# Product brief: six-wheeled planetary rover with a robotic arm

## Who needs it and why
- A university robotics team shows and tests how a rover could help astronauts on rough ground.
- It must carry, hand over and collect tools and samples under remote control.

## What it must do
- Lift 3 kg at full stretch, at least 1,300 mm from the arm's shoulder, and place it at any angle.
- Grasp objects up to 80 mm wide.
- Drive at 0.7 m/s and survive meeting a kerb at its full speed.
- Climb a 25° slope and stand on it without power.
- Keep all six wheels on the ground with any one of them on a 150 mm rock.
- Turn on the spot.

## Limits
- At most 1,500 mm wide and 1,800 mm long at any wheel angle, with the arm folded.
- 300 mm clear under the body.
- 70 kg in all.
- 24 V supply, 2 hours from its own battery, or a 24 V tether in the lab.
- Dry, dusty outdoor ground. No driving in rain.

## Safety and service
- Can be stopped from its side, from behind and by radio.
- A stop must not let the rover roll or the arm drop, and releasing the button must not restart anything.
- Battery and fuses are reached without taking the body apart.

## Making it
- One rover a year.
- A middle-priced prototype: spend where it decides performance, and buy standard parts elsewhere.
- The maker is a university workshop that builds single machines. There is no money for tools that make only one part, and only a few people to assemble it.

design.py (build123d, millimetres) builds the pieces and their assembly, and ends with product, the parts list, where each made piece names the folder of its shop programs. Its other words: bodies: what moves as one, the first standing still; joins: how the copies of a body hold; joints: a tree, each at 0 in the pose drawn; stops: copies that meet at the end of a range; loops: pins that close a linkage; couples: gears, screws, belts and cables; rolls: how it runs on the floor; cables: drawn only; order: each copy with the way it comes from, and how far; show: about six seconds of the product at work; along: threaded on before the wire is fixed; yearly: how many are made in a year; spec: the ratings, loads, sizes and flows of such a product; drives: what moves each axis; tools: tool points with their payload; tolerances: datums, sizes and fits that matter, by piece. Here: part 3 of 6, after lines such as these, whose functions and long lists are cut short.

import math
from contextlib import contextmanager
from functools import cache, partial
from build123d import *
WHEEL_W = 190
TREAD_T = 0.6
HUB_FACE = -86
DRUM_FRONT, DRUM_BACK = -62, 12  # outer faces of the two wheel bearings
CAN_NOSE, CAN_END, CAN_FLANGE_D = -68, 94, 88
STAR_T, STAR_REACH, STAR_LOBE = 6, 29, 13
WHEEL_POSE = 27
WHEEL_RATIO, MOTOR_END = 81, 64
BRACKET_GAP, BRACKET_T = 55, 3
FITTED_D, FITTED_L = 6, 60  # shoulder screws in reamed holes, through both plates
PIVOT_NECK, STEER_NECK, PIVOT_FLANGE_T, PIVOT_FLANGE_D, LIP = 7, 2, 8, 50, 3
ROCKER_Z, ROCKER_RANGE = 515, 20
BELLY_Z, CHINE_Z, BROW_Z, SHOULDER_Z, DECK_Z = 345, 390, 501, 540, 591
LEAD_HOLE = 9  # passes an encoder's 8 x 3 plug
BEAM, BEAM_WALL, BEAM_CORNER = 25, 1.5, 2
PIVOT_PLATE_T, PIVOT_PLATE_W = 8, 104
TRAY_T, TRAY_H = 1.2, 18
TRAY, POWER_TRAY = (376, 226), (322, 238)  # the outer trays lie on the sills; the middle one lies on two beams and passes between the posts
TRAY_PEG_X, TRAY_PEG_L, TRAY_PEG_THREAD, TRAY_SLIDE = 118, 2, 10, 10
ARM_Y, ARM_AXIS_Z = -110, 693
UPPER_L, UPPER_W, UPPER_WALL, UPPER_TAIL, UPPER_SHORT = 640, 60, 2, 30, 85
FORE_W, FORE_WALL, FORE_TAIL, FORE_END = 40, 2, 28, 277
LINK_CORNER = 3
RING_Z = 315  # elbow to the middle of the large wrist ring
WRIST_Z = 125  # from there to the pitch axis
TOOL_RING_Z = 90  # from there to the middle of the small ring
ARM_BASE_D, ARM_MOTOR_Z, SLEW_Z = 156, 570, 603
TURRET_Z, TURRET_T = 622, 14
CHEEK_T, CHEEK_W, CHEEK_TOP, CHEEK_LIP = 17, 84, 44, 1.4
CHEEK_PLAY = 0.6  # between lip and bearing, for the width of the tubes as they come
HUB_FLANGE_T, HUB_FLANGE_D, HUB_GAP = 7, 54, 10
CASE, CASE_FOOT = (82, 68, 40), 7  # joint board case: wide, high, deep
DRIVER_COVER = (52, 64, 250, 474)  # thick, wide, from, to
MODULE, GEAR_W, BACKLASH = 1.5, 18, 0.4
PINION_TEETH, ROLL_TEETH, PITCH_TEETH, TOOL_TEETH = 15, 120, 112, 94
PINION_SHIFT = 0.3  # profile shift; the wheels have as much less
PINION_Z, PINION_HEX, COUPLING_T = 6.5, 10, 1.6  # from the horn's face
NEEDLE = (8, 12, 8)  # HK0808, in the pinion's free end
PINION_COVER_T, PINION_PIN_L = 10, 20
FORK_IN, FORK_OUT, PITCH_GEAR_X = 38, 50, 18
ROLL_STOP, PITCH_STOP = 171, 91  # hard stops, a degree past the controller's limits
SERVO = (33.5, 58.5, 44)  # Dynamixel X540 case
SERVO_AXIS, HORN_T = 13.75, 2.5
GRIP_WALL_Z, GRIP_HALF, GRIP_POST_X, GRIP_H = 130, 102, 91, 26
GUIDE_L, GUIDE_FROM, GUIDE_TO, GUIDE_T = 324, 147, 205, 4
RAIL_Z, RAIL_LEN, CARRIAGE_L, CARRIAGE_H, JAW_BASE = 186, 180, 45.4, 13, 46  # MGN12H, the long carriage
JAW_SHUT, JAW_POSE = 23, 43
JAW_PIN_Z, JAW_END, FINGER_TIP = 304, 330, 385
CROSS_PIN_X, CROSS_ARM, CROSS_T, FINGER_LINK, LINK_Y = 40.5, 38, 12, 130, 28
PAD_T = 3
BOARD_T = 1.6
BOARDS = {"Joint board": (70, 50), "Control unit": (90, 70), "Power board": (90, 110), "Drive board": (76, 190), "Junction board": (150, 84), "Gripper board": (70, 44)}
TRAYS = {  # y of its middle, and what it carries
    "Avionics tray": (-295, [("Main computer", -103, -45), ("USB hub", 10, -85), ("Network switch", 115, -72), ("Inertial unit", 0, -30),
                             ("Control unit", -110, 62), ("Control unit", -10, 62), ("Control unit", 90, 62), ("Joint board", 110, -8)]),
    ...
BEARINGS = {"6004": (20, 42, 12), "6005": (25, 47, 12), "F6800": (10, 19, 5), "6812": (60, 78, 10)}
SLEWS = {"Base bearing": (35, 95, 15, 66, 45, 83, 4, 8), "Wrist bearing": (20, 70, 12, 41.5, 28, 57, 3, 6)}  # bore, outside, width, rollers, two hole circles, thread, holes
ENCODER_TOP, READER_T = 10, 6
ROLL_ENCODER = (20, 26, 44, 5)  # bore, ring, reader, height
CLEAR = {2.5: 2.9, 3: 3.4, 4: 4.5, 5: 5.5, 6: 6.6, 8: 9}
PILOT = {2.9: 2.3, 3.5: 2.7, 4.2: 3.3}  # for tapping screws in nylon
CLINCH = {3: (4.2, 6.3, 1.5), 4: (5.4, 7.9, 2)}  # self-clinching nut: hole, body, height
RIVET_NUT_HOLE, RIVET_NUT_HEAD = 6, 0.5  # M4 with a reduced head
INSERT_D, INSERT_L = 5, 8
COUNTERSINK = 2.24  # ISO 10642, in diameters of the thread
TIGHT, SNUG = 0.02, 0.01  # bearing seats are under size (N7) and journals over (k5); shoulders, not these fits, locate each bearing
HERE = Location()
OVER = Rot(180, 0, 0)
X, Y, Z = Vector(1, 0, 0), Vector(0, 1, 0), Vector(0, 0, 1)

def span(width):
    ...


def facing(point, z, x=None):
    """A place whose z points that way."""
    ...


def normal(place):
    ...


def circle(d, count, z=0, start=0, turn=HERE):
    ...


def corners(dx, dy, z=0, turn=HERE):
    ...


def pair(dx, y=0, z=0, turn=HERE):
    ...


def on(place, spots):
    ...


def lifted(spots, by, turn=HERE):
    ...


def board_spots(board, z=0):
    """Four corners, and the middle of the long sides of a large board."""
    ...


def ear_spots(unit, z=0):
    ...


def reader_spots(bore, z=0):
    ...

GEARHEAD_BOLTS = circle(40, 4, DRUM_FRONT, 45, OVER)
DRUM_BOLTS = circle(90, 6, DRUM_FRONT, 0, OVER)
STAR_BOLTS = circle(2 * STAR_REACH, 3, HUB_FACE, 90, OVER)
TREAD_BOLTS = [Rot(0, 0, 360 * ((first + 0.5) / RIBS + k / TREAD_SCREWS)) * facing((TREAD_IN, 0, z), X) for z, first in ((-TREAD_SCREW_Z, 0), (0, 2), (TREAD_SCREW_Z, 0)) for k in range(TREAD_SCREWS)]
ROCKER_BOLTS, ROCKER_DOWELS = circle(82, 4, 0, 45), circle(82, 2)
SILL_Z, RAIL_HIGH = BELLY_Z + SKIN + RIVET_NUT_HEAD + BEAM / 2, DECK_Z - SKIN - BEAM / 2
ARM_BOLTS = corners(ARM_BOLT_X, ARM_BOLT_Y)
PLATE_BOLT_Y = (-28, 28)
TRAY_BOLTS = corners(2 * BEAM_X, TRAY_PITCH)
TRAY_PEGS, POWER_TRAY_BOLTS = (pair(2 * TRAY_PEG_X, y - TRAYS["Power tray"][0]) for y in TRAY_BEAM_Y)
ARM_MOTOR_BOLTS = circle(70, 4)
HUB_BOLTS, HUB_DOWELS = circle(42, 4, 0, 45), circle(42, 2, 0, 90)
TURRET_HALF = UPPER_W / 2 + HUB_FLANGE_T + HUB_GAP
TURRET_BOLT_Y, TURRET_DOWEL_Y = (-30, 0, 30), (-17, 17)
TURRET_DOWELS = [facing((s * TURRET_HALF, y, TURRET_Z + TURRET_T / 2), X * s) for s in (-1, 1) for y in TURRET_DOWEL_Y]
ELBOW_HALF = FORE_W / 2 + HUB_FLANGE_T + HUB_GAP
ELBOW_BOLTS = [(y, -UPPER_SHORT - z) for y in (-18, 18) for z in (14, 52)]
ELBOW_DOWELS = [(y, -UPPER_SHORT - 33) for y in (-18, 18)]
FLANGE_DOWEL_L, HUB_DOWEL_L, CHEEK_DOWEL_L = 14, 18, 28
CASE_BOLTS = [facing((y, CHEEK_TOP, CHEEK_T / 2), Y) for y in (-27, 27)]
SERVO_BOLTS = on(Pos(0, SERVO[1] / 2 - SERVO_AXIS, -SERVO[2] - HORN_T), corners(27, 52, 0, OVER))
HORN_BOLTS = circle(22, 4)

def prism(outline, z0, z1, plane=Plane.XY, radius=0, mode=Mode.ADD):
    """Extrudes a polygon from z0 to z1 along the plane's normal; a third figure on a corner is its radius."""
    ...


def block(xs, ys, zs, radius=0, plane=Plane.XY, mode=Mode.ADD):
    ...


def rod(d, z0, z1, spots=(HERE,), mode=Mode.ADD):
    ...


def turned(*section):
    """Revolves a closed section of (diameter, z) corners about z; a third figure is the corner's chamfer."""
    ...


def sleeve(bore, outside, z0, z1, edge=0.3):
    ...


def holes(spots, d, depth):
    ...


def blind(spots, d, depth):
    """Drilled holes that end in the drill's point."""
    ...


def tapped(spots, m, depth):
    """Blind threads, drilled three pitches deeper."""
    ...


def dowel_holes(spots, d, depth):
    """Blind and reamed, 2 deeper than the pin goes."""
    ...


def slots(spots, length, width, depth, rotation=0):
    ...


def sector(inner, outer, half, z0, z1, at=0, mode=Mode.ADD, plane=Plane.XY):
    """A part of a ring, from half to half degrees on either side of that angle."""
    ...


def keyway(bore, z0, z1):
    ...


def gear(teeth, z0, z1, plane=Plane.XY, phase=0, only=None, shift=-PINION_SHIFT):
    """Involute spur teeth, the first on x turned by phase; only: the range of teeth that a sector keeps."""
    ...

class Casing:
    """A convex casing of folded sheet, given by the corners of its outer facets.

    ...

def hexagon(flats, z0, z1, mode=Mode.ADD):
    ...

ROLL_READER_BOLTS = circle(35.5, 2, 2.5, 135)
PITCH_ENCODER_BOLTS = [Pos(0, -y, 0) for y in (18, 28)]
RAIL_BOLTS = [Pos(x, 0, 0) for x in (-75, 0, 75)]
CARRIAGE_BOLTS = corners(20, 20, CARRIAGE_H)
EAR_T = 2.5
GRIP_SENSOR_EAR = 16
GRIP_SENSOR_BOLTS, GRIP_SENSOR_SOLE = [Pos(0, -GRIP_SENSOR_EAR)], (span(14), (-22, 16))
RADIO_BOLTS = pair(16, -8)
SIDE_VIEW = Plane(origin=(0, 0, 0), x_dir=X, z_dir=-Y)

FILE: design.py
def make_pivot_plate():
    low, high, h = SILL_Z - BEAM / 2 + 2 - ROCKER_Z, RAIL_HIGH + BEAM / 2 - 2 - ROCKER_Z, PIVOT_PLATE_W / 2
    with BuildPart() as plate:  # x points to the rear, y up
        prism([(-40, low), (40, low), (h, -40), (h, 40), (40, high), (-40, high), (-h, 40), (-h, -40)], *span(PIVOT_PLATE_T), radius=6)
        prism([(-22, low + 26), (22, low + 26), (30, -56), (-30, -56)], *span(PIVOT_PLATE_T), radius=8, mode=Mode.SUBTRACT)
        holes([Pos(0, 0, PIVOT_PLATE_T / 2)], 42, PIVOT_PLATE_T)
        holes(lifted(ROCKER_BOLTS + ROCKER_DOWELS, PIVOT_PLATE_T / 2), 6, PIVOT_PLATE_T)
        holes([Pos(y, z - ROCKER_Z, PIVOT_PLATE_T / 2) for y in PLATE_BOLT_Y for z in (SILL_Z, RAIL_HIGH)], CLEAR[6], PIVOT_PLATE_T)
    return plate.part


def make_tray(name):
    (x0, x1), (y0, y1) = map(span, POWER_TRAY if name == "Power tray" else TRAY)
    floor = [(x0, y0), (x1, y0), (x1, y1), (x0, y1)]
    facets = {"floor": [(*p, 0) for p in floor]}
    facets |= {f"wall {k}": [(*floor[k - 1], 0), (*floor[k], 0), (*floor[k], TRAY_H), (*floor[k - 1], TRAY_H)] for k in (1, 3)}
    with BuildPart() as tray:
        Casing(facets, [], TRAY_T).panel(*facets)
        if name == "Power tray":  # two keyholes slide under pegs, so that its only screws lie at the rear
            holes(lifted(POWER_TRAY_BOLTS, TRAY_T), CLEAR[5], TRAY_T)
            slots(on(Pos(0, 1 - TRAY_SLIDE / 2, TRAY_T), TRAY_PEGS), TRAY_SLIDE + CLEAR[5], CLEAR[5], TRAY_T, 90)
            holes(on(Pos(0, -TRAY_SLIDE, TRAY_T), TRAY_PEGS), 11, TRAY_T)
        else:
            holes(lifted(TRAY_BOLTS, TRAY_T), CLEAR[4], TRAY_T)
        for piece, x, y in TRAYS[name][1]:
            if piece in BOARDS:
                holes(on(Pos(x, y, TRAY_T), board_spots(piece)), 4.2, TRAY_T)
            else:
                holes(on(Pos(x, y, TRAY_T), ear_spots(piece)), CLINCH[4][0], TRAY_T)
    return tray.part


# ---------------------------------------------------------------- arm

ACROSS = Location(Plane.YZ)  # x along a link's y, y along the link, z along its hinge
ARM_POT = 10  # floor of the base
BASE_LEAD = Rot(0, 0, 20) * facing((-41, 0, ARM_MOTOR_Z + ARM_POT + 5.5), -X)


def make_arm_base():
    _, seat, _, _, _, bolts, m, count = SLEWS["Base bearing"]
    floor = ARM_MOTOR_Z + ARM_POT
    with BuildPart() as base:  # takes the gearhead's 50 pilot and four M5 on 70
        turned((50.05, ARM_MOTOR_Z, 0.5), (82, ARM_MOTOR_Z, 0.5), (82, DECK_Z), (ARM_BASE_D, DECK_Z, 0.5), (ARM_BASE_D, DECK_Z + 6, 1), (106, DECK_Z + 6), (106, SLEW_Z + 12, 1),
               (seat, SLEW_Z + 12, 0.5), (seat, SLEW_Z), (73, SLEW_Z), (73, SLEW_Z - 3), (66, SLEW_Z - 3), (66, floor), (50.05, floor))
        with Locations(*lifted(ARM_BOLTS, DECK_Z + 6)):  # the cables slide over these heads
            CounterSinkHole(CLEAR[6] / 2, COUNTERSINK * 3, 6, 90)
        tapped(circle(bolts, count, SLEW_Z, 22.5), m, 7)
        tapped(lifted(ARM_MOTOR_BOLTS, ARM_MOTOR_Z, OVER), 5, 5.5 + 4)
        holes(reader_spots(25, floor), 3, ARM_POT)
        holes([BASE_LEAD], LEAD_HOLE, 10)
    return base.part


def make_turret_hub():
    bore, _, width, _, bolts, _, m, count = SLEWS["Base bearing"]
    floor, flange = ARM_MOTOR_Z + ARM_POT, SLEW_Z + width
    with BuildPart() as hub:
        turned((14, floor - 6, 0.5), (25, floor - 6, 0.8), (25, floor + ENCODER_TOP), (bore, floor + ENCODER_TOP, 0.8), (bore, flange), (58, flange, 0.5), (58, TURRET_Z, 0.5), (30, TURRET_Z),
               (30, TURRET_Z + 3, 0.5), (22, TURRET_Z + 3), (22, floor + 24.4), (14, floor + 22))
        keyway(14, floor - 6, floor + 25)
        holes(circle(bolts, count, TURRET_Z), CLEAR[m], TURRET_Z - flange)
    return hub.part


def make_turret():
    *_, bolts, _, m, count = SLEWS["Base bearing"]
    top = TURRET_Z + TURRET_T
    with BuildPart() as turret:
        block(span(2 * TURRET_HALF), span(CHEEK_W), (TURRET_Z, top), 2)
        holes([Pos(0, 0, top)], 30.05, TURRET_T)
        holes(circle(bolts, count, top), CLEAR[m], TURRET_T)
        holes(circle(bolts, count, top), 8, 5)
        tapped([facing((s * TURRET_HALF, y, top - TURRET_T / 2), X * s) for s in (-1, 1) for y in TURRET_BOLT_Y], 6, 15)
        dowel_holes(TURRET_DOWELS, 6, CHEEK_DOWEL_L - CHEEK_T)
    return turret.part


def cheek_seat():
    """A 6005 goes in from the outer face. The gearhead's pilot holds it on the hub's shoulder through a shim, chosen in steps of 0.1 to leave 0.1 of play."""
    rod(47 - TIGHT, CHEEK_LIP - CHEEK_PLAY, CHEEK_T, mode=Mode.SUBTRACT)
    rod(41, 0, CHEEK_T, mode=Mode.SUBTRACT)
    rod(50.05, CHEEK_T - 3, CHEEK_T, mode=Mode.SUBTRACT)
    holes(lifted(ARM_MOTOR_BOLTS, CHEEK_T), 5, CHEEK_T)
    tapped(lifted(reader_spots(25), 0, OVER), 3, 7)
    tapped(CASE_BOLTS, 4, 10)


def make_shoulder_cheek():
    h, low = CHEEK_W / 2, TURRET_Z - ARM_AXIS_Z
    with BuildPart() as cheek:
        prism([(-h, low, 2), (h, low, 2), (h, CHEEK_TOP, 8), (-h, CHEEK_TOP, 8)], 0, CHEEK_T)
        cheek_seat()
        holes([Pos(y, low + TURRET_T / 2, CHEEK_T) for y in TURRET_BOLT_Y], CLEAR[6], CHEEK_T)
        holes([Pos(y, low + TURRET_T / 2, CHEEK_T) for y in TURRET_DOWEL_Y], 6, CHEEK_T)
    return cheek.part


ELBOW_PAD, ELBOW_LEG = ELBOW_HALF - UPPER_W / 2, 6


def make_elbow_cheek():
    h, w, low = CHEEK_W / 2, UPPER_W / 2 - 2, -UPPER_SHORT - 62
    outline = [(-w, low, 6), (w, low, 6), (w, -UPPER_SHORT, 0), (h, -20, 0), (h, CHEEK_TOP, 8), (-h, CHEEK_TOP, 8), (-h, -20, 0), (-w, -UPPER_SHORT, 0)]
    with BuildPart() as cheek:
        prism(outline, -ELBOW_PAD, CHEEK_T)
        block(span(2 * CHEEK_W), (-UPPER_SHORT - 2, CHEEK_TOP), (-ELBOW_PAD, 0), mode=Mode.SUBTRACT)
        block(span(2 * CHEEK_W), (low, -CHEEK_TOP), (ELBOW_LEG, CHEEK_T), mode=Mode.SUBTRACT)
        cheek_seat()
        holes([Pos(*p, ELBOW_LEG) for p in ELBOW_BOLTS], CLEAR[5], ELBOW_LEG + ELBOW_PAD)
        holes([Pos(*p, ELBOW_LEG) for p in ELBOW_DOWELS], 6, ELBOW_LEG + ELBOW_PAD)
    return cheek.part


HUB_SEAT = HUB_FLANGE_T + HUB_GAP + CHEEK_LIP
HUB_END = HUB_SEAT + 12


def make_arm_hub(shouldered):
    """z = 0 lies on the link's wall. On the plain hub the encoder's ring is the bearing's shoulder."""
    neck = [(31, HUB_FLANGE_T), (31, HUB_SEAT), (25 + SNUG, HUB_SEAT)] if shouldered else [(25 + SNUG, HUB_FLANGE_T)]
    with BuildPart() as hub:
        turned((14, -2, 0.5), (24, -2, 0.5), (24, 0), (HUB_FLANGE_D, 0, 0.5), (HUB_FLANGE_D, HUB_FLANGE_T, 0.5), *neck, (25 + SNUG, HUB_END, 0.8), (14, HUB_END, 0.5))
        keyway(14, -2, HUB_END)
        holes(lifted(HUB_BOLTS, HUB_FLANGE_T), CLEAR[5] if shouldered else 5, HUB_FLANGE_T)
        holes(lifted(HUB_DOWELS, HUB_FLANGE_T), 6, HUB_FLANGE_T)
    return hub.part


def link_tube(width, wall, z0, z1):
    block(span(width), span(width), (z0, z1), LINK_CORNER)
    block(span(width - 2 * wall), span(width - 2 * wall), (z0, z1), LINK_CORNER - wall, mode=Mode.SUBTRACT)
    holes([ACROSS * Pos(0, 0, width / 2)], 24.1, width)
    holes(on(ACROSS, lifted(HUB_BOLTS, width / 2)), CLEAR[5], width)
    holes(on(ACROSS, lifted(HUB_DOWELS, width / 2)), 6, width)


DRIVER_X = -UPPER_W / 2 - RIVET_NUT_HEAD
DRIVER_PLACES = [facing((DRIVER_X, 0, sum(DRIVER_COVER[2:]) / 2 + z), -X, Z) for z in (-55, 55)]
DRIVER_COVER_BOLTS = [facing((DRIVER_X, 0, z), -X) for z in (DRIVER_COVER[2] - 7, DRIVER_COVER[3] + 7)]
UPPER_NUTS = lifted(DRIVER_COVER_BOLTS + [s for p in DRIVER_PLACES for s in on(p, ear_spots("Arm driver"))], -RIVET_NUT_HEAD)
ARM_TIES = (DRIVER_COVER[2] - 22, DRIVER_COVER[3] + 15.5)
DRIVER_PORTS = [Pos(-UPPER_W / 2 - 24, 8, DRIVER_COVER[2]) * OVER, Pos(-UPPER_W / 2 - 24, 8, DRIVER_COVER[3])]
UPPER_SLOTS = [(9, 72, 44), (9, 140, 70), (0, 235, 96), (9, 325, 64), (0, 415, 96)]  # offset, middle, length


def make_upper_arm():
    top = UPPER_L - UPPER_SHORT
    with BuildPart() as tube:
        link_tube(UPPER_W, UPPER_WALL, -UPPER_TAIL, top)
        for x, z, length in UPPER_SLOTS:
            slots([facing((u, -UPPER_W / 2, z), -Y, Z) for u in {-x, x}], length, 7, UPPER_W)
        block(span(UPPER_W - 12), (-UPPER_TAIL - 10, 32), span(UPPER_W), 7, SIDE_VIEW, Mode.SUBTRACT)
        holes([facing((UPPER_W / 2, y, UPPER_L + z), X) for y, z in ELBOW_BOLTS], CLEAR[5], UPPER_W)
        holes([facing((UPPER_W / 2, y, UPPER_L + z), X) for y, z in ELBOW_DOWELS], 6, UPPER_W)
        holes(UPPER_NUTS, RIVET_NUT_HOLE, UPPER_WALL)
    return tube.part


# A plug keeps the walls of a link apart under the screws that cross it, and takes the ends of the dowels. It is faced to suit the tube as measured.
UPPER_CLEAR, FORE_CLEAR = UPPER_W - 2 * UPPER_WALL, FORE_W - 2 * FORE_WALL
UPPER_PLUGS = [Pos(0, y, UPPER_L + z) for y, z in ELBOW_DOWELS]


def make_shoulder_plug():
    with BuildPart() as plug:
        sleeve(30, HUB_FLANGE_D, *span(UPPER_CLEAR), 0.5)
        holes(lifted(HUB_BOLTS, UPPER_CLEAR / 2), CLEAR[5], UPPER_CLEAR)
        holes(lifted(HUB_DOWELS, UPPER_CLEAR / 2), 6, UPPER_CLEAR)
    return plug.part

def make_upper_arm_plug():
    with BuildPart() as plug:
        block(span(UPPER_CLEAR), span(50), span(11), 2, SIDE_VIEW)
        holes([facing((UPPER_CLEAR / 2, 0, z - ELBOW_DOWELS[0][1]), X) for _, z in ELBOW_BOLTS[:2]], CLEAR[5], UPPER_CLEAR)
        holes([facing((UPPER_CLEAR / 2, 0, 0), X)], 6, UPPER_CLEAR)
        holes([facing((x, 5.5, z), Y) for x in (-14, 0, 14) for z in (-9.5, 9.5)], 10, 11)
    return plug.part


def make_elbow_plug():
    with BuildPart() as plug:  # it lies between the screws
        block(span(FORE_CLEAR), span(2 * FORE_TAIL), span(22), 2, SIDE_VIEW)
        holes([facing((0, 11, 0), Y)], 26, 22)
        holes(on(ACROSS, lifted(HUB_DOWELS, FORE_CLEAR / 2)), 6, FORE_CLEAR)
    return plug.part


GUIDE_Z = (34, 62)
CABLE_GUIDE_FOOT = FORE_W / 2 + RIVET_NUT_HEAD
CABLE_GUIDE_BOLTS = [facing((0, CABLE_GUIDE_FOOT, z), Y) for z in (GUIDE_Z[1] + 7, GUIDE_Z[1] + 19)]
SLEEVE_L, SLEEVE_W = 56, 52
SLEEVE_BOLTS = [facing((SLEEVE_W / 2, y, FORE_END - z), X) for y, z in ((11, 44), (-11, 14))]


def make_forearm():
    with BuildPart() as tube:
        link_tube(FORE_W, FORE_WALL, -FORE_TAIL, FORE_END)
        slots([facing((0, FORE_W / 2, z), Y, Z) for z in (125, 185)], 48, 14, FORE_W)
        slots([facing((FORE_W / 2, 0, z), X, Z) for z in (85, 165)], 64, 14, FORE_W)
        holes(SLEEVE_BOLTS, CLEAR[4], SLEEVE_W)
        holes(lifted(CABLE_GUIDE_BOLTS, -RIVET_NUT_HEAD), RIVET_NUT_HOLE, FORE_WALL)
    return tube.part


def make_wrist_plug():
    with BuildPart() as plug:
        block(span(FORE_CLEAR), span(FORE_CLEAR - 0.8), (FORE_END - SLEEVE_L + 4, FORE_END - 6), 1.5)
        holes([Pos(0, 0, FORE_END)], 14, SLEEVE_L)
        holes(SLEEVE_BOLTS, CLEAR[4], SLEEVE_W)
    return plug.part


def make_cable_guide():
    foot = CABLE_GUIDE_FOOT
    with BuildPart() as guide:
        prism([(-17, foot, 0), (17, foot, 0), (27, foot + 18, 4), (27, foot + 48, 6), (-27, foot + 48, 6), (-27, foot + 18, 4)], *GUIDE_Z)
        block(span(16), (foot, foot + 4), (GUIDE_Z[1], GUIDE_Z[1] + 26))
        block(span(22), (foot + 12, foot + 38), GUIDE_Z, 8, mode=Mode.SUBTRACT)
        holes(lifted(CABLE_GUIDE_BOLTS, 4), CLEAR[4], 4)
    return guide.part


def make_driver_cover():
    thick, wide, z0, z1 = DRIVER_COVER
    x0, x1 = DRIVER_X, DRIVER_X - thick
    with BuildPart() as cover:
        prism([(x0, z0, 0), (x0, z1, 0), (x1 + 14, z1, 4), (x1, z1 - 24, 12), (x1, z0 + 24, 12), (x1 + 14, z0, 4)], *span(wide), SIDE_VIEW)
        fillet([e for e in cover.edges() if abs(abs(e.center().Y) - wide / 2) < 0.01 and e.center().X < x0 - 1], 3)
        prism([(x0, z0 + 2.5, 0), (x0, z1 - 2.5, 0), (x1 + 15.5, z1 - 2.5, 3), (x1 + 2.5, z1 - 25, 10), (x1 + 2.5, z0 + 25, 10), (x1 + 15.5, z0 + 2.5, 3)], *span(wide - 5), SIDE_VIEW, mode=Mode.SUBTRACT)
        for a, b in ((z0 - 13, z0 + 1), (z1 - 1, z1 + 13)):
            block(span(18), (a, b), (x0 - 4, x0), 0, Plane.YZ)
        holes(lifted(DRIVER_COVER_BOLTS, 4), CLEAR[4], 4)
        holes(DRIVER_PORTS, 18, 4)
        slots([facing((x1, 0, z), -X, Y) for z in range(z0 + 46, z1 - 40, 16)], 36, 4, 3)  # air for the drivers
    return cover.part


# A joint case lies in the place of its cheek: x along the link's y, y up from the cheek, z out along the hinge.
CASE_BOARD = facing((9 - CASE[2] / 2, CHEEK_TOP + CASE[1] / 2, CASE[0] / 2), X, Z)
CASE_LID_BOLTS = [facing((CASE[2] / 2 - 2, CHEEK_TOP + y, CASE[0] / 2), X) for y in (4, CASE[1] - 4)]
CASE_PLANE = Plane(origin=(0, CHEEK_TOP, 0), x_dir=Y, z_dir=X)


def make_joint_case():
    wide, high, deep = CASE
    with BuildPart() as case:
        block((0, high), (0, wide), (-deep / 2, deep / 2 - 2), 5, CASE_PLANE)
        block((7.5, high - 7.5), (2.5, wide - 2.5), (2 - deep / 2, deep / 2), 2, CASE_PLANE, Mode.SUBTRACT)
        block(span(68), (CHEEK_TOP, CHEEK_TOP + CASE_FOOT), (0, CHEEK_T))
        rod(7, -7, 0, on(CASE_BOARD, board_spots("Joint board")))
        holes(on(CASE_BOARD, board_spots("Joint board")), PILOT[2.9], 9)
        holes(CASE_LID_BOLTS, PILOT[2.9], 10)
        holes(lifted(CASE_BOLTS, CASE_FOOT), CLEAR[4], CASE_FOOT)
        holes([Pos(6, CHEEK_TOP + high / 2, wide)], 16, 3)
    return case.part


def make_joint_lid():
    wide, high, deep = CASE
    with BuildPart() as lid:
        block((CASE_FOOT + 0.5, high), (0, wide), (deep / 2 - 2, deep / 2), 5, CASE_PLANE)
        block((0, 13), (CHEEK_T + 1, wide - 5), (deep / 2 - 2, deep / 2), 0, CASE_PLANE)
        holes(lifted(CASE_LID_BOLTS, 2), CLEAR[3], 2)
    return lid.part


def make_elbow_cap():
    with BuildPart() as cap:
        turned((0, -2.5), (49.5, -2.5), (49.5, 0), (80, 0), (80, 4, 1), (54, 4), (46, 9), (0, 9))
        holes([Pos(0, 0, 6)], 40, 8.5)
        holes(lifted(ARM_MOTOR_BOLTS[::2], 4), CLEAR[5], 4)
    return cap.part


# ---------------------------------------------------------------- wrist

WRIST_BEARING_W = SLEWS["Wrist bearing"][2]
WRIST_SEAT = -GEAR_W / 2 - 3 - WRIST_BEARING_W  # back of a ring's bearing, from the ring's middle
WRIST_OUTER_BOLTS = circle(SLEWS["Wrist bearing"][5], 6)
WRIST_INNER_BOLTS = circle(SLEWS["Wrist bearing"][4], 6)
CARRIER_D, CARRIER_T, SERVO_WALL = 84, 14, 8
ROLL_HUB_D, ROLL_HUB_T, ROLL_HUB_FACE, ROLL_HUB_PLAY = 104, 5, -6, 0.02  # an aluminium hub carries each gear ring
ROLL_HUB_BOLTS = [spot for a in (-48, -15, 15, 48) for spot in circle(95, 2, ROLL_HUB_FACE, a, OVER)]
ROLL_LUG = (56, 68, (180 - ROLL_STOP) / 2)  # inner and outer radius, half angle
SERVO_BACK = -SERVO[2] - HORN_T
ROLL_SERVO = Pos(0, MODULE * (ROLL_TEETH + PINION_TEETH) / 2, RING_Z - GEAR_W / 2 - PINION_Z) * Rot(0, 0, 180)
PITCH_SERVO = facing((PITCH_GEAR_X - PINION_Z, 0, WRIST_Z - MODULE * (PITCH_TEETH + PINION_TEETH) / 2), X, -Z)
TOOL_SERVO = Pos(0, -MODULE * (TOOL_TEETH + PINION_TEETH) / 2, TOOL_RING_Z - GEAR_W / 2 - PINION_Z)
RADIO_PLACE = Pos(0, 50, ROLL_SERVO.position.Z + SERVO_BACK - SERVO_WALL) * Rot(0, 180, 0)
SERVO_PORT = (0, SERVO[1] - SERVO_AXIS + 8, 9 - SERVO[2])  # in front of the bus sockets
SERVO_GRIP = 4  # wall under the heads of a servo's screws
PINION_END = PINION_Z + GEAR_W
PINION_ROOF = PINION_END + 2.5
PINION_BOX = (50, -18, 6)  # walls round a roll pinion: width, from, to; the two boxes pass each other with the pitch at its stop
PINION_COVER_BOLTS = pair(42, PINION_BOX[1] + 6, PINION_ROOF) + pair(42, 0, PINION_ROOF)
PINION_PIN, PINION_PIN_SEAT = Pos(0, 0, PINION_END - NEEDLE[2]), NEEDLE[0] - 3 * TIGHT
ROLL_ENCODER_Z = -7.5  # from the back of its bearing
ROLL_ENCODER_LEAD = Rot(0, 0, 30) * facing((CARRIER_D / 2, 0, ROLL_ENCODER_Z + 2.5), X)


def servo_holes(place, wall):
    holes(on(place, lifted(SERVO_BOLTS, wall)), CLEAR[2.5], wall)
    holes(on(place, lifted(SERVO_BOLTS, wall)), 5.2, wall - SERVO_GRIP)


def servo_cradle(place, reach, high):
    """A back plate and two side walls, from the servo's end to that distance from its axis, and the walls that carry the pinion's cover."""
    plane, (wide, back, front) = Plane(place), PINION_BOX
    block(span(wide), (back, reach), (SERVO_BACK - SERVO_WALL, SERVO_BACK + high), 3, plane)
    block(span(wide), (back, front), (SERVO_BACK + high - 6, PINION_ROOF), 5, plane)
    block(span(SERVO[0] + 1), (-SERVO_AXIS - 1, SERVO[1] - SERVO_AXIS + 14), (SERVO_BACK, PINION_ROOF), 0, plane, Mode.SUBTRACT)
    servo_holes(place, SERVO_WALL)
    holes(on(place, PINION_COVER_BOLTS), PILOT[2.9], 12)
    block(span(24), (SERVO_BACK + 14, SERVO_BACK + 36), (SERVO_AXIS, -back), 3, Plane(place * Location(SIDE_VIEW)), Mode.SUBTRACT)  # a window cools the servo
    rod(11, -SERVO[0], SERVO[0], [place * Pos(SERVO_PORT) * ACROSS], Mode.SUBTRACT)


def bearing_carrier(z):
    """The disc behind a wrist bearing, whose back lies at z."""
    rod(CARRIER_D, z - CARRIER_T, z + 3)
    rod(SLEWS["Wrist bearing"][1] + 0.2, z, z + 3, mode=Mode.SUBTRACT)
    rod(47, z - 1, z, mode=Mode.SUBTRACT)
    rod(ROLL_ENCODER[2] + 0.3, z + ROLL_ENCODER_Z, z, mode=Mode.SUBTRACT)
    holes([Pos(0, 0, z) * ROLL_ENCODER_LEAD], 6.5, (CARRIER_D - ROLL_ENCODER[2]) / 2 + 1)
    holes(lifted(WRIST_OUTER_BOLTS, z), PILOT[2.9], 12)
    holes(lifted(ROLL_READER_BOLTS, z + ROLL_ENCODER_Z), PILOT[2.9], 11)


def make_roll_hub():
    back, boss, tail, spigot = ROLL_HUB_FACE - ROLL_HUB_T, WRIST_SEAT + WRIST_BEARING_W, WRIST_SEAT + ROLL_ENCODER_Z + 0.8, SLEWS["Wrist bearing"][0] - ROLL_HUB_PLAY
    with BuildPart() as hub:  # its spigot runs through the bearing into the encoder's ring
        turned((16, tail, 0.5), (spigot, tail, 0.4), (spigot, boss), (38, boss), (38, back), (ROLL_HUB_D, back, 0.5), (ROLL_HUB_D, ROLL_HUB_FACE, 0.5), (16, ROLL_HUB_FACE, 1))
        holes(lifted(WRIST_INNER_BOLTS, ROLL_HUB_FACE), CLEAR[3], ROLL_HUB_FACE - boss)
        holes(lifted(WRIST_OUTER_BOLTS, ROLL_HUB_FACE), 11, ROLL_HUB_T)  # the bearing's outer screws go through these
        holes(lifted(ROLL_HUB_BOLTS, ROLL_HUB_T), 3.8, ROLL_HUB_T)
    return hub.part


def wrist_ring(teeth, bore, z, phase=0):
    """A gear ring about z, with a recess that centres it on its hub. Eight screws from behind let it off, with all that it carries."""
    front = z + GEAR_W / 2
    gear(teeth, front - GEAR_W, front, phase=phase)
    rod(ROLL_HUB_D + 0.3, front - GEAR_W, z + ROLL_HUB_FACE, mode=Mode.SUBTRACT)
    rod(bore, z + ROLL_HUB_FACE, front, mode=Mode.SUBTRACT)


def make_wrist_housing():
    seat = RING_Z + WRIST_SEAT
    with BuildPart() as housing:
        servo_cradle(ROLL_SERVO, ROLL_SERVO.position.Y - SLEEVE_W / 2 + 4, 30)
        block(span(SLEEVE_W), span(SLEEVE_W), (FORE_END - SLEEVE_L, FORE_END), 6)
        sector(CARRIER_D / 2 - 2, ROLL_LUG[1], 12, seat - CARRIER_T, seat + 3, -90)
        sector(*ROLL_LUG, seat, RING_Z - GEAR_W / 2 - 2, -90)  # stops the lug on the fork's ring
        bearing_carrier(seat)
        block(span(FORE_W + 0.3), span(FORE_W + 0.3), (FORE_END - SLEEVE_L, FORE_END), 2, mode=Mode.SUBTRACT)
        rod(22, FORE_END, seat, mode=Mode.SUBTRACT)
        holes(SLEEVE_BOLTS, CLEAR[4], SLEEVE_W)
        holes(on(RADIO_PLACE, RADIO_BOLTS), PILOT[3.5], 9)
    return housing.part


PITCH_HALF = FORK_IN + BEARINGS["F6800"][2]
PITCH_SEAT, PITCH_SEAT_D = facing((FORK_OUT, 0, WRIST_Z), X), BEARINGS["F6800"][1] - 3 * TIGHT  # reamed through both legs
PITCH_PIN_D = BEARINGS["F6800"][0]
PITCH_BORE, PITCH_BORE_D = facing((FORK_IN, 0, 0), X), PITCH_PIN_D + 2 * TIGHT
PITCH_ENCODER = facing((FORK_OUT, 0, WRIST_Z), X, Y)
PITCH_PINION_SEAT = facing((FORK_OUT, 0, PITCH_SERVO.position.Z), X)
FORK_EDGE = ((26, -75), (18, -10))  # the slanted edge of a leg, from the pitch axis
PITCH_LUG_L, PITCH_LUG_T = 26, 12


def make_wrist_fork():
    (wide, low), (narrow, high) = ((y, WRIST_Z + z) for y, z in FORK_EDGE)
    root, servo, back = 0, PITCH_SERVO.position.Z, PITCH_SERVO.position.X + SERVO_BACK
    with BuildPart() as fork:
        wrist_ring(ROLL_TEETH, 64, 0)
        rod(118, root, GEAR_W / 2, mode=Mode.SUBTRACT)
        rod(8, ROLL_HUB_FACE - GEAR_W / 2, 0, ROLL_HUB_BOLTS)
        sector(*ROLL_LUG, -GEAR_W / 2 - 7, 0, 90)
        for at in range(30, 360, 60):  # pockets in the ring's back
            sector(71, 83, 28, -GEAR_W / 2, GEAR_W / 2 - 4, at, Mode.SUBTRACT)
        for s, top in ((-1, 50), (1, wide)):
            prism([(-wide, root, 0), (top, root, 0), (top, low, 10), (narrow, high, 20), (narrow, WRIST_Z + narrow, 16), (-narrow, WRIST_Z + narrow, 16), (-narrow, high, 20), (-wide, low, 10)], *sorted((s * FORK_IN, s * FORK_OUT)), Plane.YZ)
            holes([facing((s * FORK_OUT, 0, WRIST_Z), X * s)], 22, FORK_OUT - PITCH_HALF + 1)
        block((-FORK_IN, back), (-16, 47), (root, servo + 18))
        rod(18, PINION_END + 0.4, PINION_END + 3, [PITCH_SERVO])
        holes([PITCH_PINION_SEAT], PINION_PIN_SEAT, FORK_OUT - PITCH_GEAR_X - GEAR_W)
        holes(on(PITCH_ENCODER, PITCH_ENCODER_BOLTS), PILOT[2.9], 9)
        holes([PITCH_SEAT], PITCH_SEAT_D, 2 * FORK_OUT)
        servo_holes(PITCH_SERVO, FORK_OUT + back)
        holes(ROLL_HUB_BOLTS, PILOT[3.5], 13)
    return fork.part


def make_wrist_body():
    seat, hinge = TOOL_RING_Z + WRIST_SEAT, [ACROSS]
    with BuildPart() as body:
        servo_cradle(TOOL_SERVO, -TOOL_SERVO.position.Y - 14, 26)
        gear(PITCH_TEETH, PITCH_GEAR_X, PITCH_GEAR_X + GEAR_W, Plane.YZ, -90, range(-30, 31))
        for at in (-150, -90, -30):  # pockets between its spokes
            sector(26, 74, 25, PITCH_GEAR_X, PITCH_GEAR_X + GEAR_W - 5, at, Mode.SUBTRACT, Plane.YZ)
        for s in (-1, 1):  # at each end of the sector a lug meets the fork's right leg, with the teeth still in mesh
            low, high = (Vector(s * y, z) for y, z in FORK_EDGE)
            up, out = (high - low).normalized(), Vector(s * PITCH_LUG_T, 4)
            far, near = low + up * 3, low + up * (3 + PITCH_LUG_L)
            swung = Plane(Rot(s * PITCH_STOP, 0, 0) * ACROSS)
            prism([tuple(p)[:2] for p in (Vector(), Vector(0, low.Y), far + out, near + out, Vector((near + out).X, 0))], PITCH_GEAR_X + GEAR_W - PITCH_LUG_T, PITCH_GEAR_X + GEAR_W, swung)
            prism([tuple(p)[:2] for p in (near, far, far + out, near + out)], PITCH_GEAR_X + GEAR_W, FORK_OUT - 2, swung)
        rod(36, 1 - FORK_IN, FORK_IN - 1, hinge)
        rod(12.5, -FORK_IN, FORK_IN, hinge)
        block(span(60), span(36), (0, seat - CARRIER_T), 4)
        bearing_carrier(seat)
        block(span(SERVO[0] + 1), (0, SERVO[1] - SERVO_AXIS + 0.5), (SERVO_BACK, 0), 0, Plane(TOOL_SERVO), Mode.SUBTRACT)
        holes([PITCH_BORE], PITCH_BORE_D, 2 * FORK_IN)
        rod(20, 24, seat, mode=Mode.SUBTRACT)
        holes([facing((0, 18, 36), Y)], 18, 18)
    return body.part


def make_pitch_pin():
    with BuildPart() as pin:  # k5 in its two F6800, whose inner rings its screw draws against the wrist body
        turned((0, 0.3 - PITCH_HALF), (PITCH_PIN_D + SNUG, 0.3 - PITCH_HALF, 0.8), (PITCH_PIN_D + SNUG, PITCH_HALF), (12.5, PITCH_HALF), (12.5, PITCH_HALF + 4, 0.5), (0, PITCH_HALF + 4))
        tapped([Pos(0, 0, 0.3 - PITCH_HALF) * OVER], 6, 12)
    return pin.part


def make_horn_coupling():
    with BuildPart() as coupling:
        rod(28, 0, COUPLING_T)
        rod(13, COUPLING_T, PINION_Z)
        hexagon(PINION_HEX - 0.06, PINION_Z, PINION_END - NEEDLE[2] - 1.5)
        holes(lifted(HORN_BOLTS, COUPLING_T), CLEAR[2.5], COUPLING_T)
    return coupling.part


def needle_seat():
    blind([Pos(0, 0, PINION_END)], NEEDLE[1] - TIGHT, NEEDLE[2] + 1)


def make_pinion():
    with BuildPart() as pinion:  # its needle bearing leaves a fifth of the tooth force, 35 N at full payload, to the horn
        gear(PINION_TEETH, PINION_Z, PINION_END, shift=PINION_SHIFT)
        hexagon(PINION_HEX, PINION_Z, PINION_END, Mode.SUBTRACT)
        needle_seat()
    return pinion.part


def make_pinion_cover():
    (wide, back, front), top = PINION_BOX, PINION_ROOF + PINION_COVER_T
    with BuildPart() as cover:
        block(span(wide), (back, front), (PINION_ROOF, top - 3), 5)
        rod(27, PINION_ROOF, top)
        rod(16, PINION_END + 0.4, PINION_ROOF)
        for s in (-1, 1):  # keys between the cradle's walls
            block((s * 14, s * (SERVO[0] / 2 + 0.4)), (-SERVO_AXIS - 0.9, 0), (PINION_ROOF - 4, PINION_ROOF))
        holes([Pos(0, 0, top)], PINION_PIN_SEAT, top - PINION_END)
        holes(lifted(PINION_COVER_BOLTS, PINION_COVER_T - 3), CLEAR[3], PINION_COVER_T - 3)
    return cover.part


GRIP_FOOT, GRIP_SINK = TOOL_RING_Z + GEAR_W / 2, 6
GRIP_FOOT_X = 57
GRIP_BOLTS = corners(2 * GRIP_FOOT_X, 26, GRIP_FOOT, OVER)


def make_tool_ring():
    with BuildPart() as ring:
        wrist_ring(TOOL_TEETH, 86, TOOL_RING_Z, -90)
        holes(on(Pos(0, 0, TOOL_RING_Z), ROLL_HUB_BOLTS), PILOT[3.5], 13)
        holes(lifted(GRIP_BOLTS, GEAR_W), CLEAR[4], GEAR_W)
        holes(lifted(GRIP_BOLTS, GEAR_W), 8.8, GRIP_SINK)
    return ring.part


# ---------------------------------------------------------------- gripper

GUIDE_PLACE = facing((0, -GRIP_H, RAIL_Z), Y, X)  # on the guide's upper face under the rail; its y points back
GUIDE_BOLTS = [facing((s * (GRIP_POST_X + GRIP_HALF) / 2, -GRIP_H, z), -Y) for s in (-1, 1) for z in (158, 194)]
GRIP_BOARD_PLACE = facing((0, -GRIP_H - 10, (GUIDE_FROM + GUIDE_TO) / 2), -Y, X)
GUIDE_RODS = pair(56, 13)
GUIDE_ROD_D, GUIDE_ROD_L, GUIDE_ROD_Z, GUIDE_SEAT = 8, 108, GRIP_WALL_Z + 4, 17
GUIDE_BORE_D, GUIDE_BORE_L = GUIDE_ROD_D + 0.1, CROSS_ARM + 7  # reamed through the crosshead
GRIP_WALL_T = 6
GRIP_MOTOR_Z = GRIP_WALL_Z + GRIP_WALL_T


def cross_z(jaw):
    """Back of the crosshead when a jaw stands at that distance from the middle."""
    return JAW_PIN_Z - math.sqrt(FINGER_LINK**2 - (jaw + CROSS_PIN_X) ** 2) - CROSS_ARM


def make_gripper_frame():
    front = GRIP_WALL_Z + GRIP_WALL_T
    with BuildPart() as frame:
        block(span(2 * GRIP_HALF), span(2 * GRIP_H), (GRIP_WALL_Z, front))
        block(span(2 * GRIP_HALF), (GRIP_H - 2, GRIP_H + 1), (GRIP_WALL_Z - 8, 172))
        for s in (-1, 1):
            block((s * (GRIP_FOOT_X - 8), s * (GRIP_FOOT_X + 7)), span(42), (GRIP_FOOT, GRIP_WALL_Z), 4)
            prism([(-GRIP_H, front), (GRIP_H, front), (GRIP_H, 172), (-4, GUIDE_TO), (-GRIP_H, GUIDE_TO)], *sorted((s * GRIP_POST_X, s * GRIP_HALF)), Plane.YZ)
            slots([facing((s * x, GRIP_H + 1, 152), Y, Z) for x in (62, 70)], 26, 3, 3)
        block(span(72), span(2 * GRIP_H), (front, front + GRIP_WALL_T))
        block(span(43), span(43), (GRIP_WALL_Z, GRIP_MOTOR_Z), 3, mode=Mode.SUBTRACT)
        rod(2 * GUIDE_ROD_D, front, GUIDE_ROD_Z + GUIDE_SEAT, GUIDE_RODS)
        holes([Pos(0, 0, front + GRIP_WALL_T)], 22.5, GRIP_WALL_T)
        holes(corners(31, 31, front + GRIP_WALL_T), CLEAR[3], GRIP_WALL_T)
        holes(lifted(GUIDE_RODS, GUIDE_ROD_Z + GUIDE_SEAT), GUIDE_ROD_D + 0.2, GUIDE_SEAT)
        holes(lifted(GUIDE_RODS, GUIDE_ROD_Z), CLEAR[3], GUIDE_ROD_Z - GRIP_WALL_Z)
        holes(GRIP_BOLTS, PILOT[4.2], 17)
        holes(GUIDE_BOLTS, PILOT[3.5], 12)
        holes(pair(146, -6, front), 12, GRIP_WALL_T)
    return frame.part


def make_guide_rod():
    with BuildPart() as guide:  # greased; keeps the crosshead from turning and tilting
        turned((0, 0), (GUIDE_ROD_D, 0, 0.3), (GUIDE_ROD_D, GUIDE_ROD_L, 0.5), (0, GUIDE_ROD_L))
        tapped([OVER], 3, 7)
        blind([Pos(0, 0, GUIDE_ROD_L)], GUIDE_ROD_D - 2, GUIDE_ROD_L / 2)  # lightens the free end, which is bent least
    return guide.part


def make_gripper_guide():
    half, middle = (GUIDE_TO - GUIDE_FROM) / 2, RAIL_Z - (GUIDE_FROM + GUIDE_TO) / 2
    with BuildPart() as guide:
        block(span(GUIDE_L), (middle - half, middle + half), (-GUIDE_T, 0), 26)
        for s in (-1, 1):
            block((s * (GRIP_HALF + 6), s * (GUIDE_L / 2 - 12)), (middle - 16, middle + 16), (-GUIDE_T, 0), 14, mode=Mode.SUBTRACT)
        block(span(48), (middle - 2, middle + 22), (-GUIDE_T, 0), 5, mode=Mode.SUBTRACT)  # window under the board
        holes(RAIL_BOLTS, 3, GUIDE_T)
        holes(on(GUIDE_PLACE.inverse(), lifted(GUIDE_BOLTS, GUIDE_T)), 4, GUIDE_T)
        holes(on(Pos(0, middle), board_spots("Gripper board")), 4.2, GUIDE_T)
    return guide.part


CROSS_PINS = [facing((s * CROSS_PIN_X, LINK_Y, CROSS_ARM), Y) for s in (-1, 1)]


def make_crosshead():
    with BuildPart() as head:  # z = 0 lies on the nut's flange
        block(span(24), span(24), (0, CROSS_T), 4)
        block(span(72), (6, 21), (0, GUIDE_BORE_L), 3)
        block(span(2 * CROSS_PIN_X + 18), (6, 21), (CROSS_ARM - 10, GUIDE_BORE_L), 3)
        rod(12, 21 - LINK_Y, 0, CROSS_PINS)
        holes([Pos(0, 0, CROSS_T)], 10.6, CROSS_T)
        holes(circle(16, 4, CROSS_T), PILOT[2.9], CROSS_T)
        holes(lifted(GUIDE_RODS, GUIDE_BORE_L), GUIDE_BORE_D, GUIDE_BORE_L)
        holes(CROSS_PINS, INSERT_D, INSERT_L + 1.5)
    return head.part


JAW_FLOOR, JAW_W, JAW_FOOT = CARRIAGE_H - GRIP_H, 14, 5
JAW_TOP = 5
JAW_PIN = facing((0, LINK_Y, JAW_PIN_Z), Y)
FINGER_BOLTS = [facing((0, 0, z), X) for z in (JAW_END - 22, JAW_END - 8)]
JAW_SENSOR_Z, SENSOR_FOOT_H = 262, 12
SENSOR_FOOT = facing((-JAW_W / 2, 0, JAW_SENSOR_Z + GRIP_SENSOR_EAR), -X, -Y)
JAW_SENSOR = SENSOR_FOOT * Pos(0, 0, SENSOR_FOOT_H)


def make_jaw():
    foot = [(JAW_BASE / 2, RAIL_Z - 14, 3), (JAW_BASE / 2, RAIL_Z + 16, 3), (JAW_W / 2, RAIL_Z + 27, 10), (JAW_W / 2, RAIL_Z + 40, 0)]
    with BuildPart() as jaw:  # x = 0 is the middle of its carriage
        prism(foot + [(-x, z, r) for x, z, r in foot[::-1]], -JAW_FLOOR - JAW_FOOT, -JAW_FLOOR, SIDE_VIEW)
        block(span(JAW_W), (RAIL_Z + 15, JAW_END), (-JAW_TOP, -JAW_FLOOR), 2, SIDE_VIEW)
        rod(12, JAW_TOP - LINK_Y, 0, [JAW_PIN])
        tapped([JAW_PIN], 4, 8)
        holes(on(GUIDE_PLACE, lifted(CARRIAGE_BOLTS, JAW_FOOT)), CLEAR[3], JAW_FOOT)
        holes(lifted(FINGER_BOLTS, JAW_W / 2), 4, JAW_W)
        holes([facing((JAW_W / 2, (JAW_FLOOR + JAW_TOP) / 2, z), X) for z in (218, 232, 246, 276, 290)], 10, JAW_W)
        holes([facing((JAW_W / 2, 0, JAW_SENSOR_Z), X)], 3, JAW_W)
    return jaw.part


def make_sensor_foot():
    with BuildPart() as foot:  # lifts the range sensor's cone clear of the finger
        block(*GRIP_SENSOR_SOLE, (0, SENSOR_FOOT_H), 3)
        block((-JAW_TOP - 2, -JAW_TOP - 0.2), (-19, 13), (-3, 0))  # this lip lies along the jaw's edge and aims it
        holes(lifted(GRIP_SENSOR_BOLTS, SENSOR_FOOT_H), CLEAR[3], SENSOR_FOOT_H)
    return foot.part


PAD = (30, 60)
PAD_Z = FINGER_TIP - PAD[1] / 2 - 2


def make_finger():
    face, back = JAW_SHUT - PAD_T, JAW_W / 2
    with BuildPart() as finger:  # it grips toward +x
        prism([(back, JAW_END - 30, 0), (face, JAW_END - 30, 0), (face, FINGER_TIP, 0), (face - 9, FINGER_TIP, 3), (-back - 6, JAW_END + 20, 5), (-back - 6, JAW_END + 1, 2), (back, JAW_END + 1, 0)], *span(36), SIDE_VIEW)
        prism([(back, JAW_END + 1, 0), (back, FINGER_TIP - 10, 1), (-back - 3, JAW_END + 19, 2), (-back - 3, JAW_END + 1, 0)], *span(30), SIDE_VIEW, mode=Mode.SUBTRACT)  # hollow from behind
        holes(lifted(FINGER_BOLTS, back, OVER), PILOT[3.5], face - back)
        holes([facing((face, 0, PAD_Z), X)], 14.4, 0.5)
        holes([facing((face, 0, PAD_Z), X)], 4, 40)
    return finger.part


def make_finger_pad():
    with BuildPart() as pad:
        block(span(PAD[1]), span(PAD[0]), (0, PAD_T), 4)
    return pad.part


def make_finger_link():
    with BuildPart() as link:  # turned over, the second one crosses above the first
        with BuildSketch(Plane.XY.offset(-4.8)):
            SlotCenterToCenter(FINGER_LINK, 15)
        extrude(amount=4.3)
        rod(11, -4.8, 4.8, pair(FINGER_LINK))
        holes(pair(FINGER_LINK, 0, 4.8), 5.3, 9.6)
    return link.part

# ---------------------------------------------------------------- putting it together
# Screws in tapped metal, shaft nuts and shoulder screws go in with medium threadlocker. All bearings are sealed, and all cut edges deburred.

places, bodies, joins, joints, drives, couples, loops, stops = {}, {"frame": []}, [], [], [], [], [], []
order = []
stages = [order]


def numbers(vector):
    return [round(v, 9) for v in vector]


class Site:
    """A place on one body, from which pieces are put on in the order of assembly."""

    def __init__(self, body, place=HERE):
        self.body, self.place = body, place

    def at(self, spot=HERE, body=None):
        return Site(body or self.body, self.place * spot)

    def point(self, *p):
        return numbers((self.place * Pos(*p)).position)

    def way(self, v):
        return numbers((self.place * Pos(v)).position - self.place.position)

    def copy(self, piece, spot=HERE):
        places.setdefault(piece, []).append(self.place * spot)
        name = f"{piece}-{len(places[piece])}"
        bodies.setdefault(self.body, []).append(name)
        return name

    def approach(self, way, travel):
        """One straight way in, or a list of moves from the place outward."""
        return {"path": [self.way(move) for move in way]} if isinstance(way, list) else {"from": self.way(way), "travel": travel}

    def step(self, names, way, travel):
        stages[-1].append({"put": list(names)} | (self.approach(way, travel) if stages[-1] else {}))
        return names

    def put(self, piece, spot=HERE, way=Z, travel=60):
        return self.step([self.copy(piece, spot)], way, travel)[0]

    def several(self, piece, spots, way=Z, travel=60):
        return self.step([self.copy(piece, spot) for spot in spots], way, travel)

    def unit(self, parts, spot=HERE, way=Z, travel=60):
        """The parts of one bought unit, each on its own body."""
        return self.step([self.at(body=body).copy(piece, spot) for piece, body in parts], way, travel)

    def bearing(self, size, spot, outer, inner, way=Z, travel=60):
        return self.unit([(f"Bearing {size} outer ring", outer), (f"Bearing {size} inner ring", inner)], spot, way, travel)

    def screws(self, piece, spots, through=0, extra=0, then=None):
        """Screws or nuts, which come along their own z; through: what lies between the spot and the head; then: the way out of a closed room."""
        rows, names = {}, []
        for spot in lifted(spots, through):
            rows.setdefault(tuple(round(v, 6) for v in normal(spot)), []).append(spot)
        for way, row in rows.items():
            travel = extra + (float(piece.split("x")[-1]) + 2 if "x" in piece.split()[-1] else 14)
            names += self.several(piece, row, [Vector(way) * travel, then] if then else Vector(way), travel)
        return names

    def bolts(self, piece, spots, grip, then=None):
        """Screws from those spots, each with a lock nut behind the grip."""
        self.screws(piece, spots)
        self.screws("Lock nut " + piece.split()[-1].split("x")[0], lifted(spots, -grip, OVER), then=then)

    @contextmanager
    def group(self, name, way=Z, travel=100):
        """What is put on inside is built on the bench, and then comes as one."""
        stages.append([])
        yield self
        steps = stages.pop()
        stages[-1].append({"group": name, "steps": steps})
        alone = all("group" in step for step in stages[-1])
        stages[-1].append({"put": ["@" + name]} | ({} if alone else self.approach(way, travel)))

    def joint(self, name, spot=HERE, kind="hinge", axis=Z, **words):
        """A new body that moves on this one; returns the site on it."""
        site = self.at(spot, name)
        joints.append({"name": name, "type": kind, "on": self.body, "moves": name, "at": site.point(0, 0, 0), "axis": site.way(axis), **words})
        return site


def join(kind, *pairs):
    joins.extend([a, b, kind] for a, b in pairs)


def seat(rings, housing, shaft):
    for outer, inner in rings:
        join("press", (outer, housing), (inner, shaft))


def drive(joint, by, rated, peak, speed, brake=False):
    drives.append({"joint": joint, "by": list(by), "rated": rated, "peak": peak, "speed": speed, "brake": brake})


def dowels(site, length, spots, *hosts):
    """Pins of 6, driven in until their ends lie at those spots."""
    pins = site.several(f"Dowel 6x{length}", lifted(spots, -length), normal(spots[0]), length + 2)
    join("press", *[(pin, host) for pin in pins for host in hosts])


def grommet(site, spot, panel):
    join("snap", (site.put("Grommet", spot, normal(spot), 10), panel))


def encoder(fixed, turning, bore, spot=HERE, way=Z):
    """Reader and ring, with the reader's two screws."""
    parts = fixed.unit([(f"Encoder {bore} reader", fixed.body), (f"Encoder {bore} ring", turning)], spot, way, 30)
    fixed.screws("Cap screw M3x12", on(spot, reader_spots(bore, READER_T)))
    return parts[1]


def board(site, name, spot, screw):
    SITES[site.put(name, spot, normal(spot), 20)] = site.at(spot)
    site.screws(screw, on(spot, board_spots(name, BOARD_T)))


def box_unit(site, name, spot, screw="Button screw M4x8"):
    SITES[site.put(name, spot, normal(spot), 30)] = site.at(spot)
    site.screws(screw, on(spot, ear_spots(name, EAR_T)))


def nuts(site, piece, host, spots):
    """Threads for sheet, tube and nylon. Inserts are melted in and rivet nuts upset"""
    join("crimp" if piece.startswith("Rivet") else "press", *[(nut, host) for nut in site.screws(piece, spots)])
    return host


def tie(site, piece, spot, *hosts):
    name = site.copy(piece, spot)
    stages[-1].append({"put": [name], "in_place": "tied"})
    join("tie", *[(name, host) for host in hosts])


ARM_MOTOR = ("case", "stator", "end", "brake", "rotor", "output")
SITES = {}


def wheel_drive(axle, name):
    """Motor, housing, bearings, hub and wheel; the axle's z points to the bracket."""
    sense = 1 if axle.way(Z)[0] > 0 else -1
    up = normal(axle.place.inverse())
    wheel = axle.joint(name, Rot(0, 0, math.degrees(math.atan2(up.Y, up.X)) + WHEEL_POSE), axis=Z * sense)
    rotor = axle.joint(name + " rotor", axis=Z * sense)
    housing = axle.put("Motor housing")
    case, _, output, bell = axle.step([axle.copy("Wheel motor case"), axle.copy("Wheel motor brake"), wheel.copy("Wheel motor output"), rotor.copy("Wheel motor rotor")], Z, 200)
    axle.screws("Cap screw M5x12", GEARHEAD_BOLTS, DRUM_FRONT - CAN_NOSE)
    with wheel.group(name + " hub", -Z, 120):
        drum = wheel.put("Hub drum")
        rings = [wheel.bearing("6812", Pos(0, 0, DRUM_BACK - 10), wheel.body, axle.body, -Z, 80)]
        axle.put("Wheel spacer", way=-Z, travel=70)
        rings += [wheel.bearing("6812", Pos(0, 0, DRUM_FRONT), wheel.body, axle.body, -Z, 15)]
    seat(rings, drum, housing)
    join("snap", (axle.put("Circlip", Pos(0, 0, DRUM_FRONT - 2), -Z, 40), housing))
    with wheel.group(name + " rim", -Z, 200):
        wheel.put("Wheel body")
        tread = wheel.put("Tread", travel=WHEEL_W + 5)
        wheel.screws("Tapping screw 2.9x9.5", TREAD_BOLTS, TREAD_T)
    wheel.screws("Button screw M4x30", DRUM_BOLTS, DRUM_FRONT - HUB_FACE)
    wheel.put("Wheel star", way=-Z, travel=30)
    wheel.screws("Tapping screw 4.2x19", STAR_BOLTS, STAR_T)
    couples.append({"follows": rotor.body, "drive": name, "ratio": WHEEL_RATIO, "between": [bell, output], "unit": True})
    drive(name, (case, bell), 16, 45, 280, brake=True)  # 0.27 N m x 81 x 0.75; the peak takes 14 A in the phases; the brake holds 0.2 x 81 = 16 N m, a slope of 46 degrees
    SITES[name] = axle
    treads[name] = tread


def pivot_shaft(fixed, turning, piece, over, housing, rings, way=HERE):
    """The shaft goes through two 6004 and their spacer; then come the encoder and the nut."""
    seat(rings, housing, turning.put(piece, way=-Z, travel=over + 31))
    encoder(fixed, turning.body, 20, Pos(0, 0, over + LIP) * way)
    turning.screws("Shaft nut M20", [Pos(0, 0, over + LIP + ENCODER_TOP)])


def fitted_bolts(fork, spots):
    """Shoulder screws through a bracket; the shoulder ends inside the far plate, so that the nut clamps."""
    fork.screws(f"Shoulder screw {FITTED_D}x{FITTED_L}", spots, BRACKET_T - FITTED_L, extra=10)
    fork.screws("Lock nut M5", lifted(spots, -BRACKET_GAP - BRACKET_T, OVER))
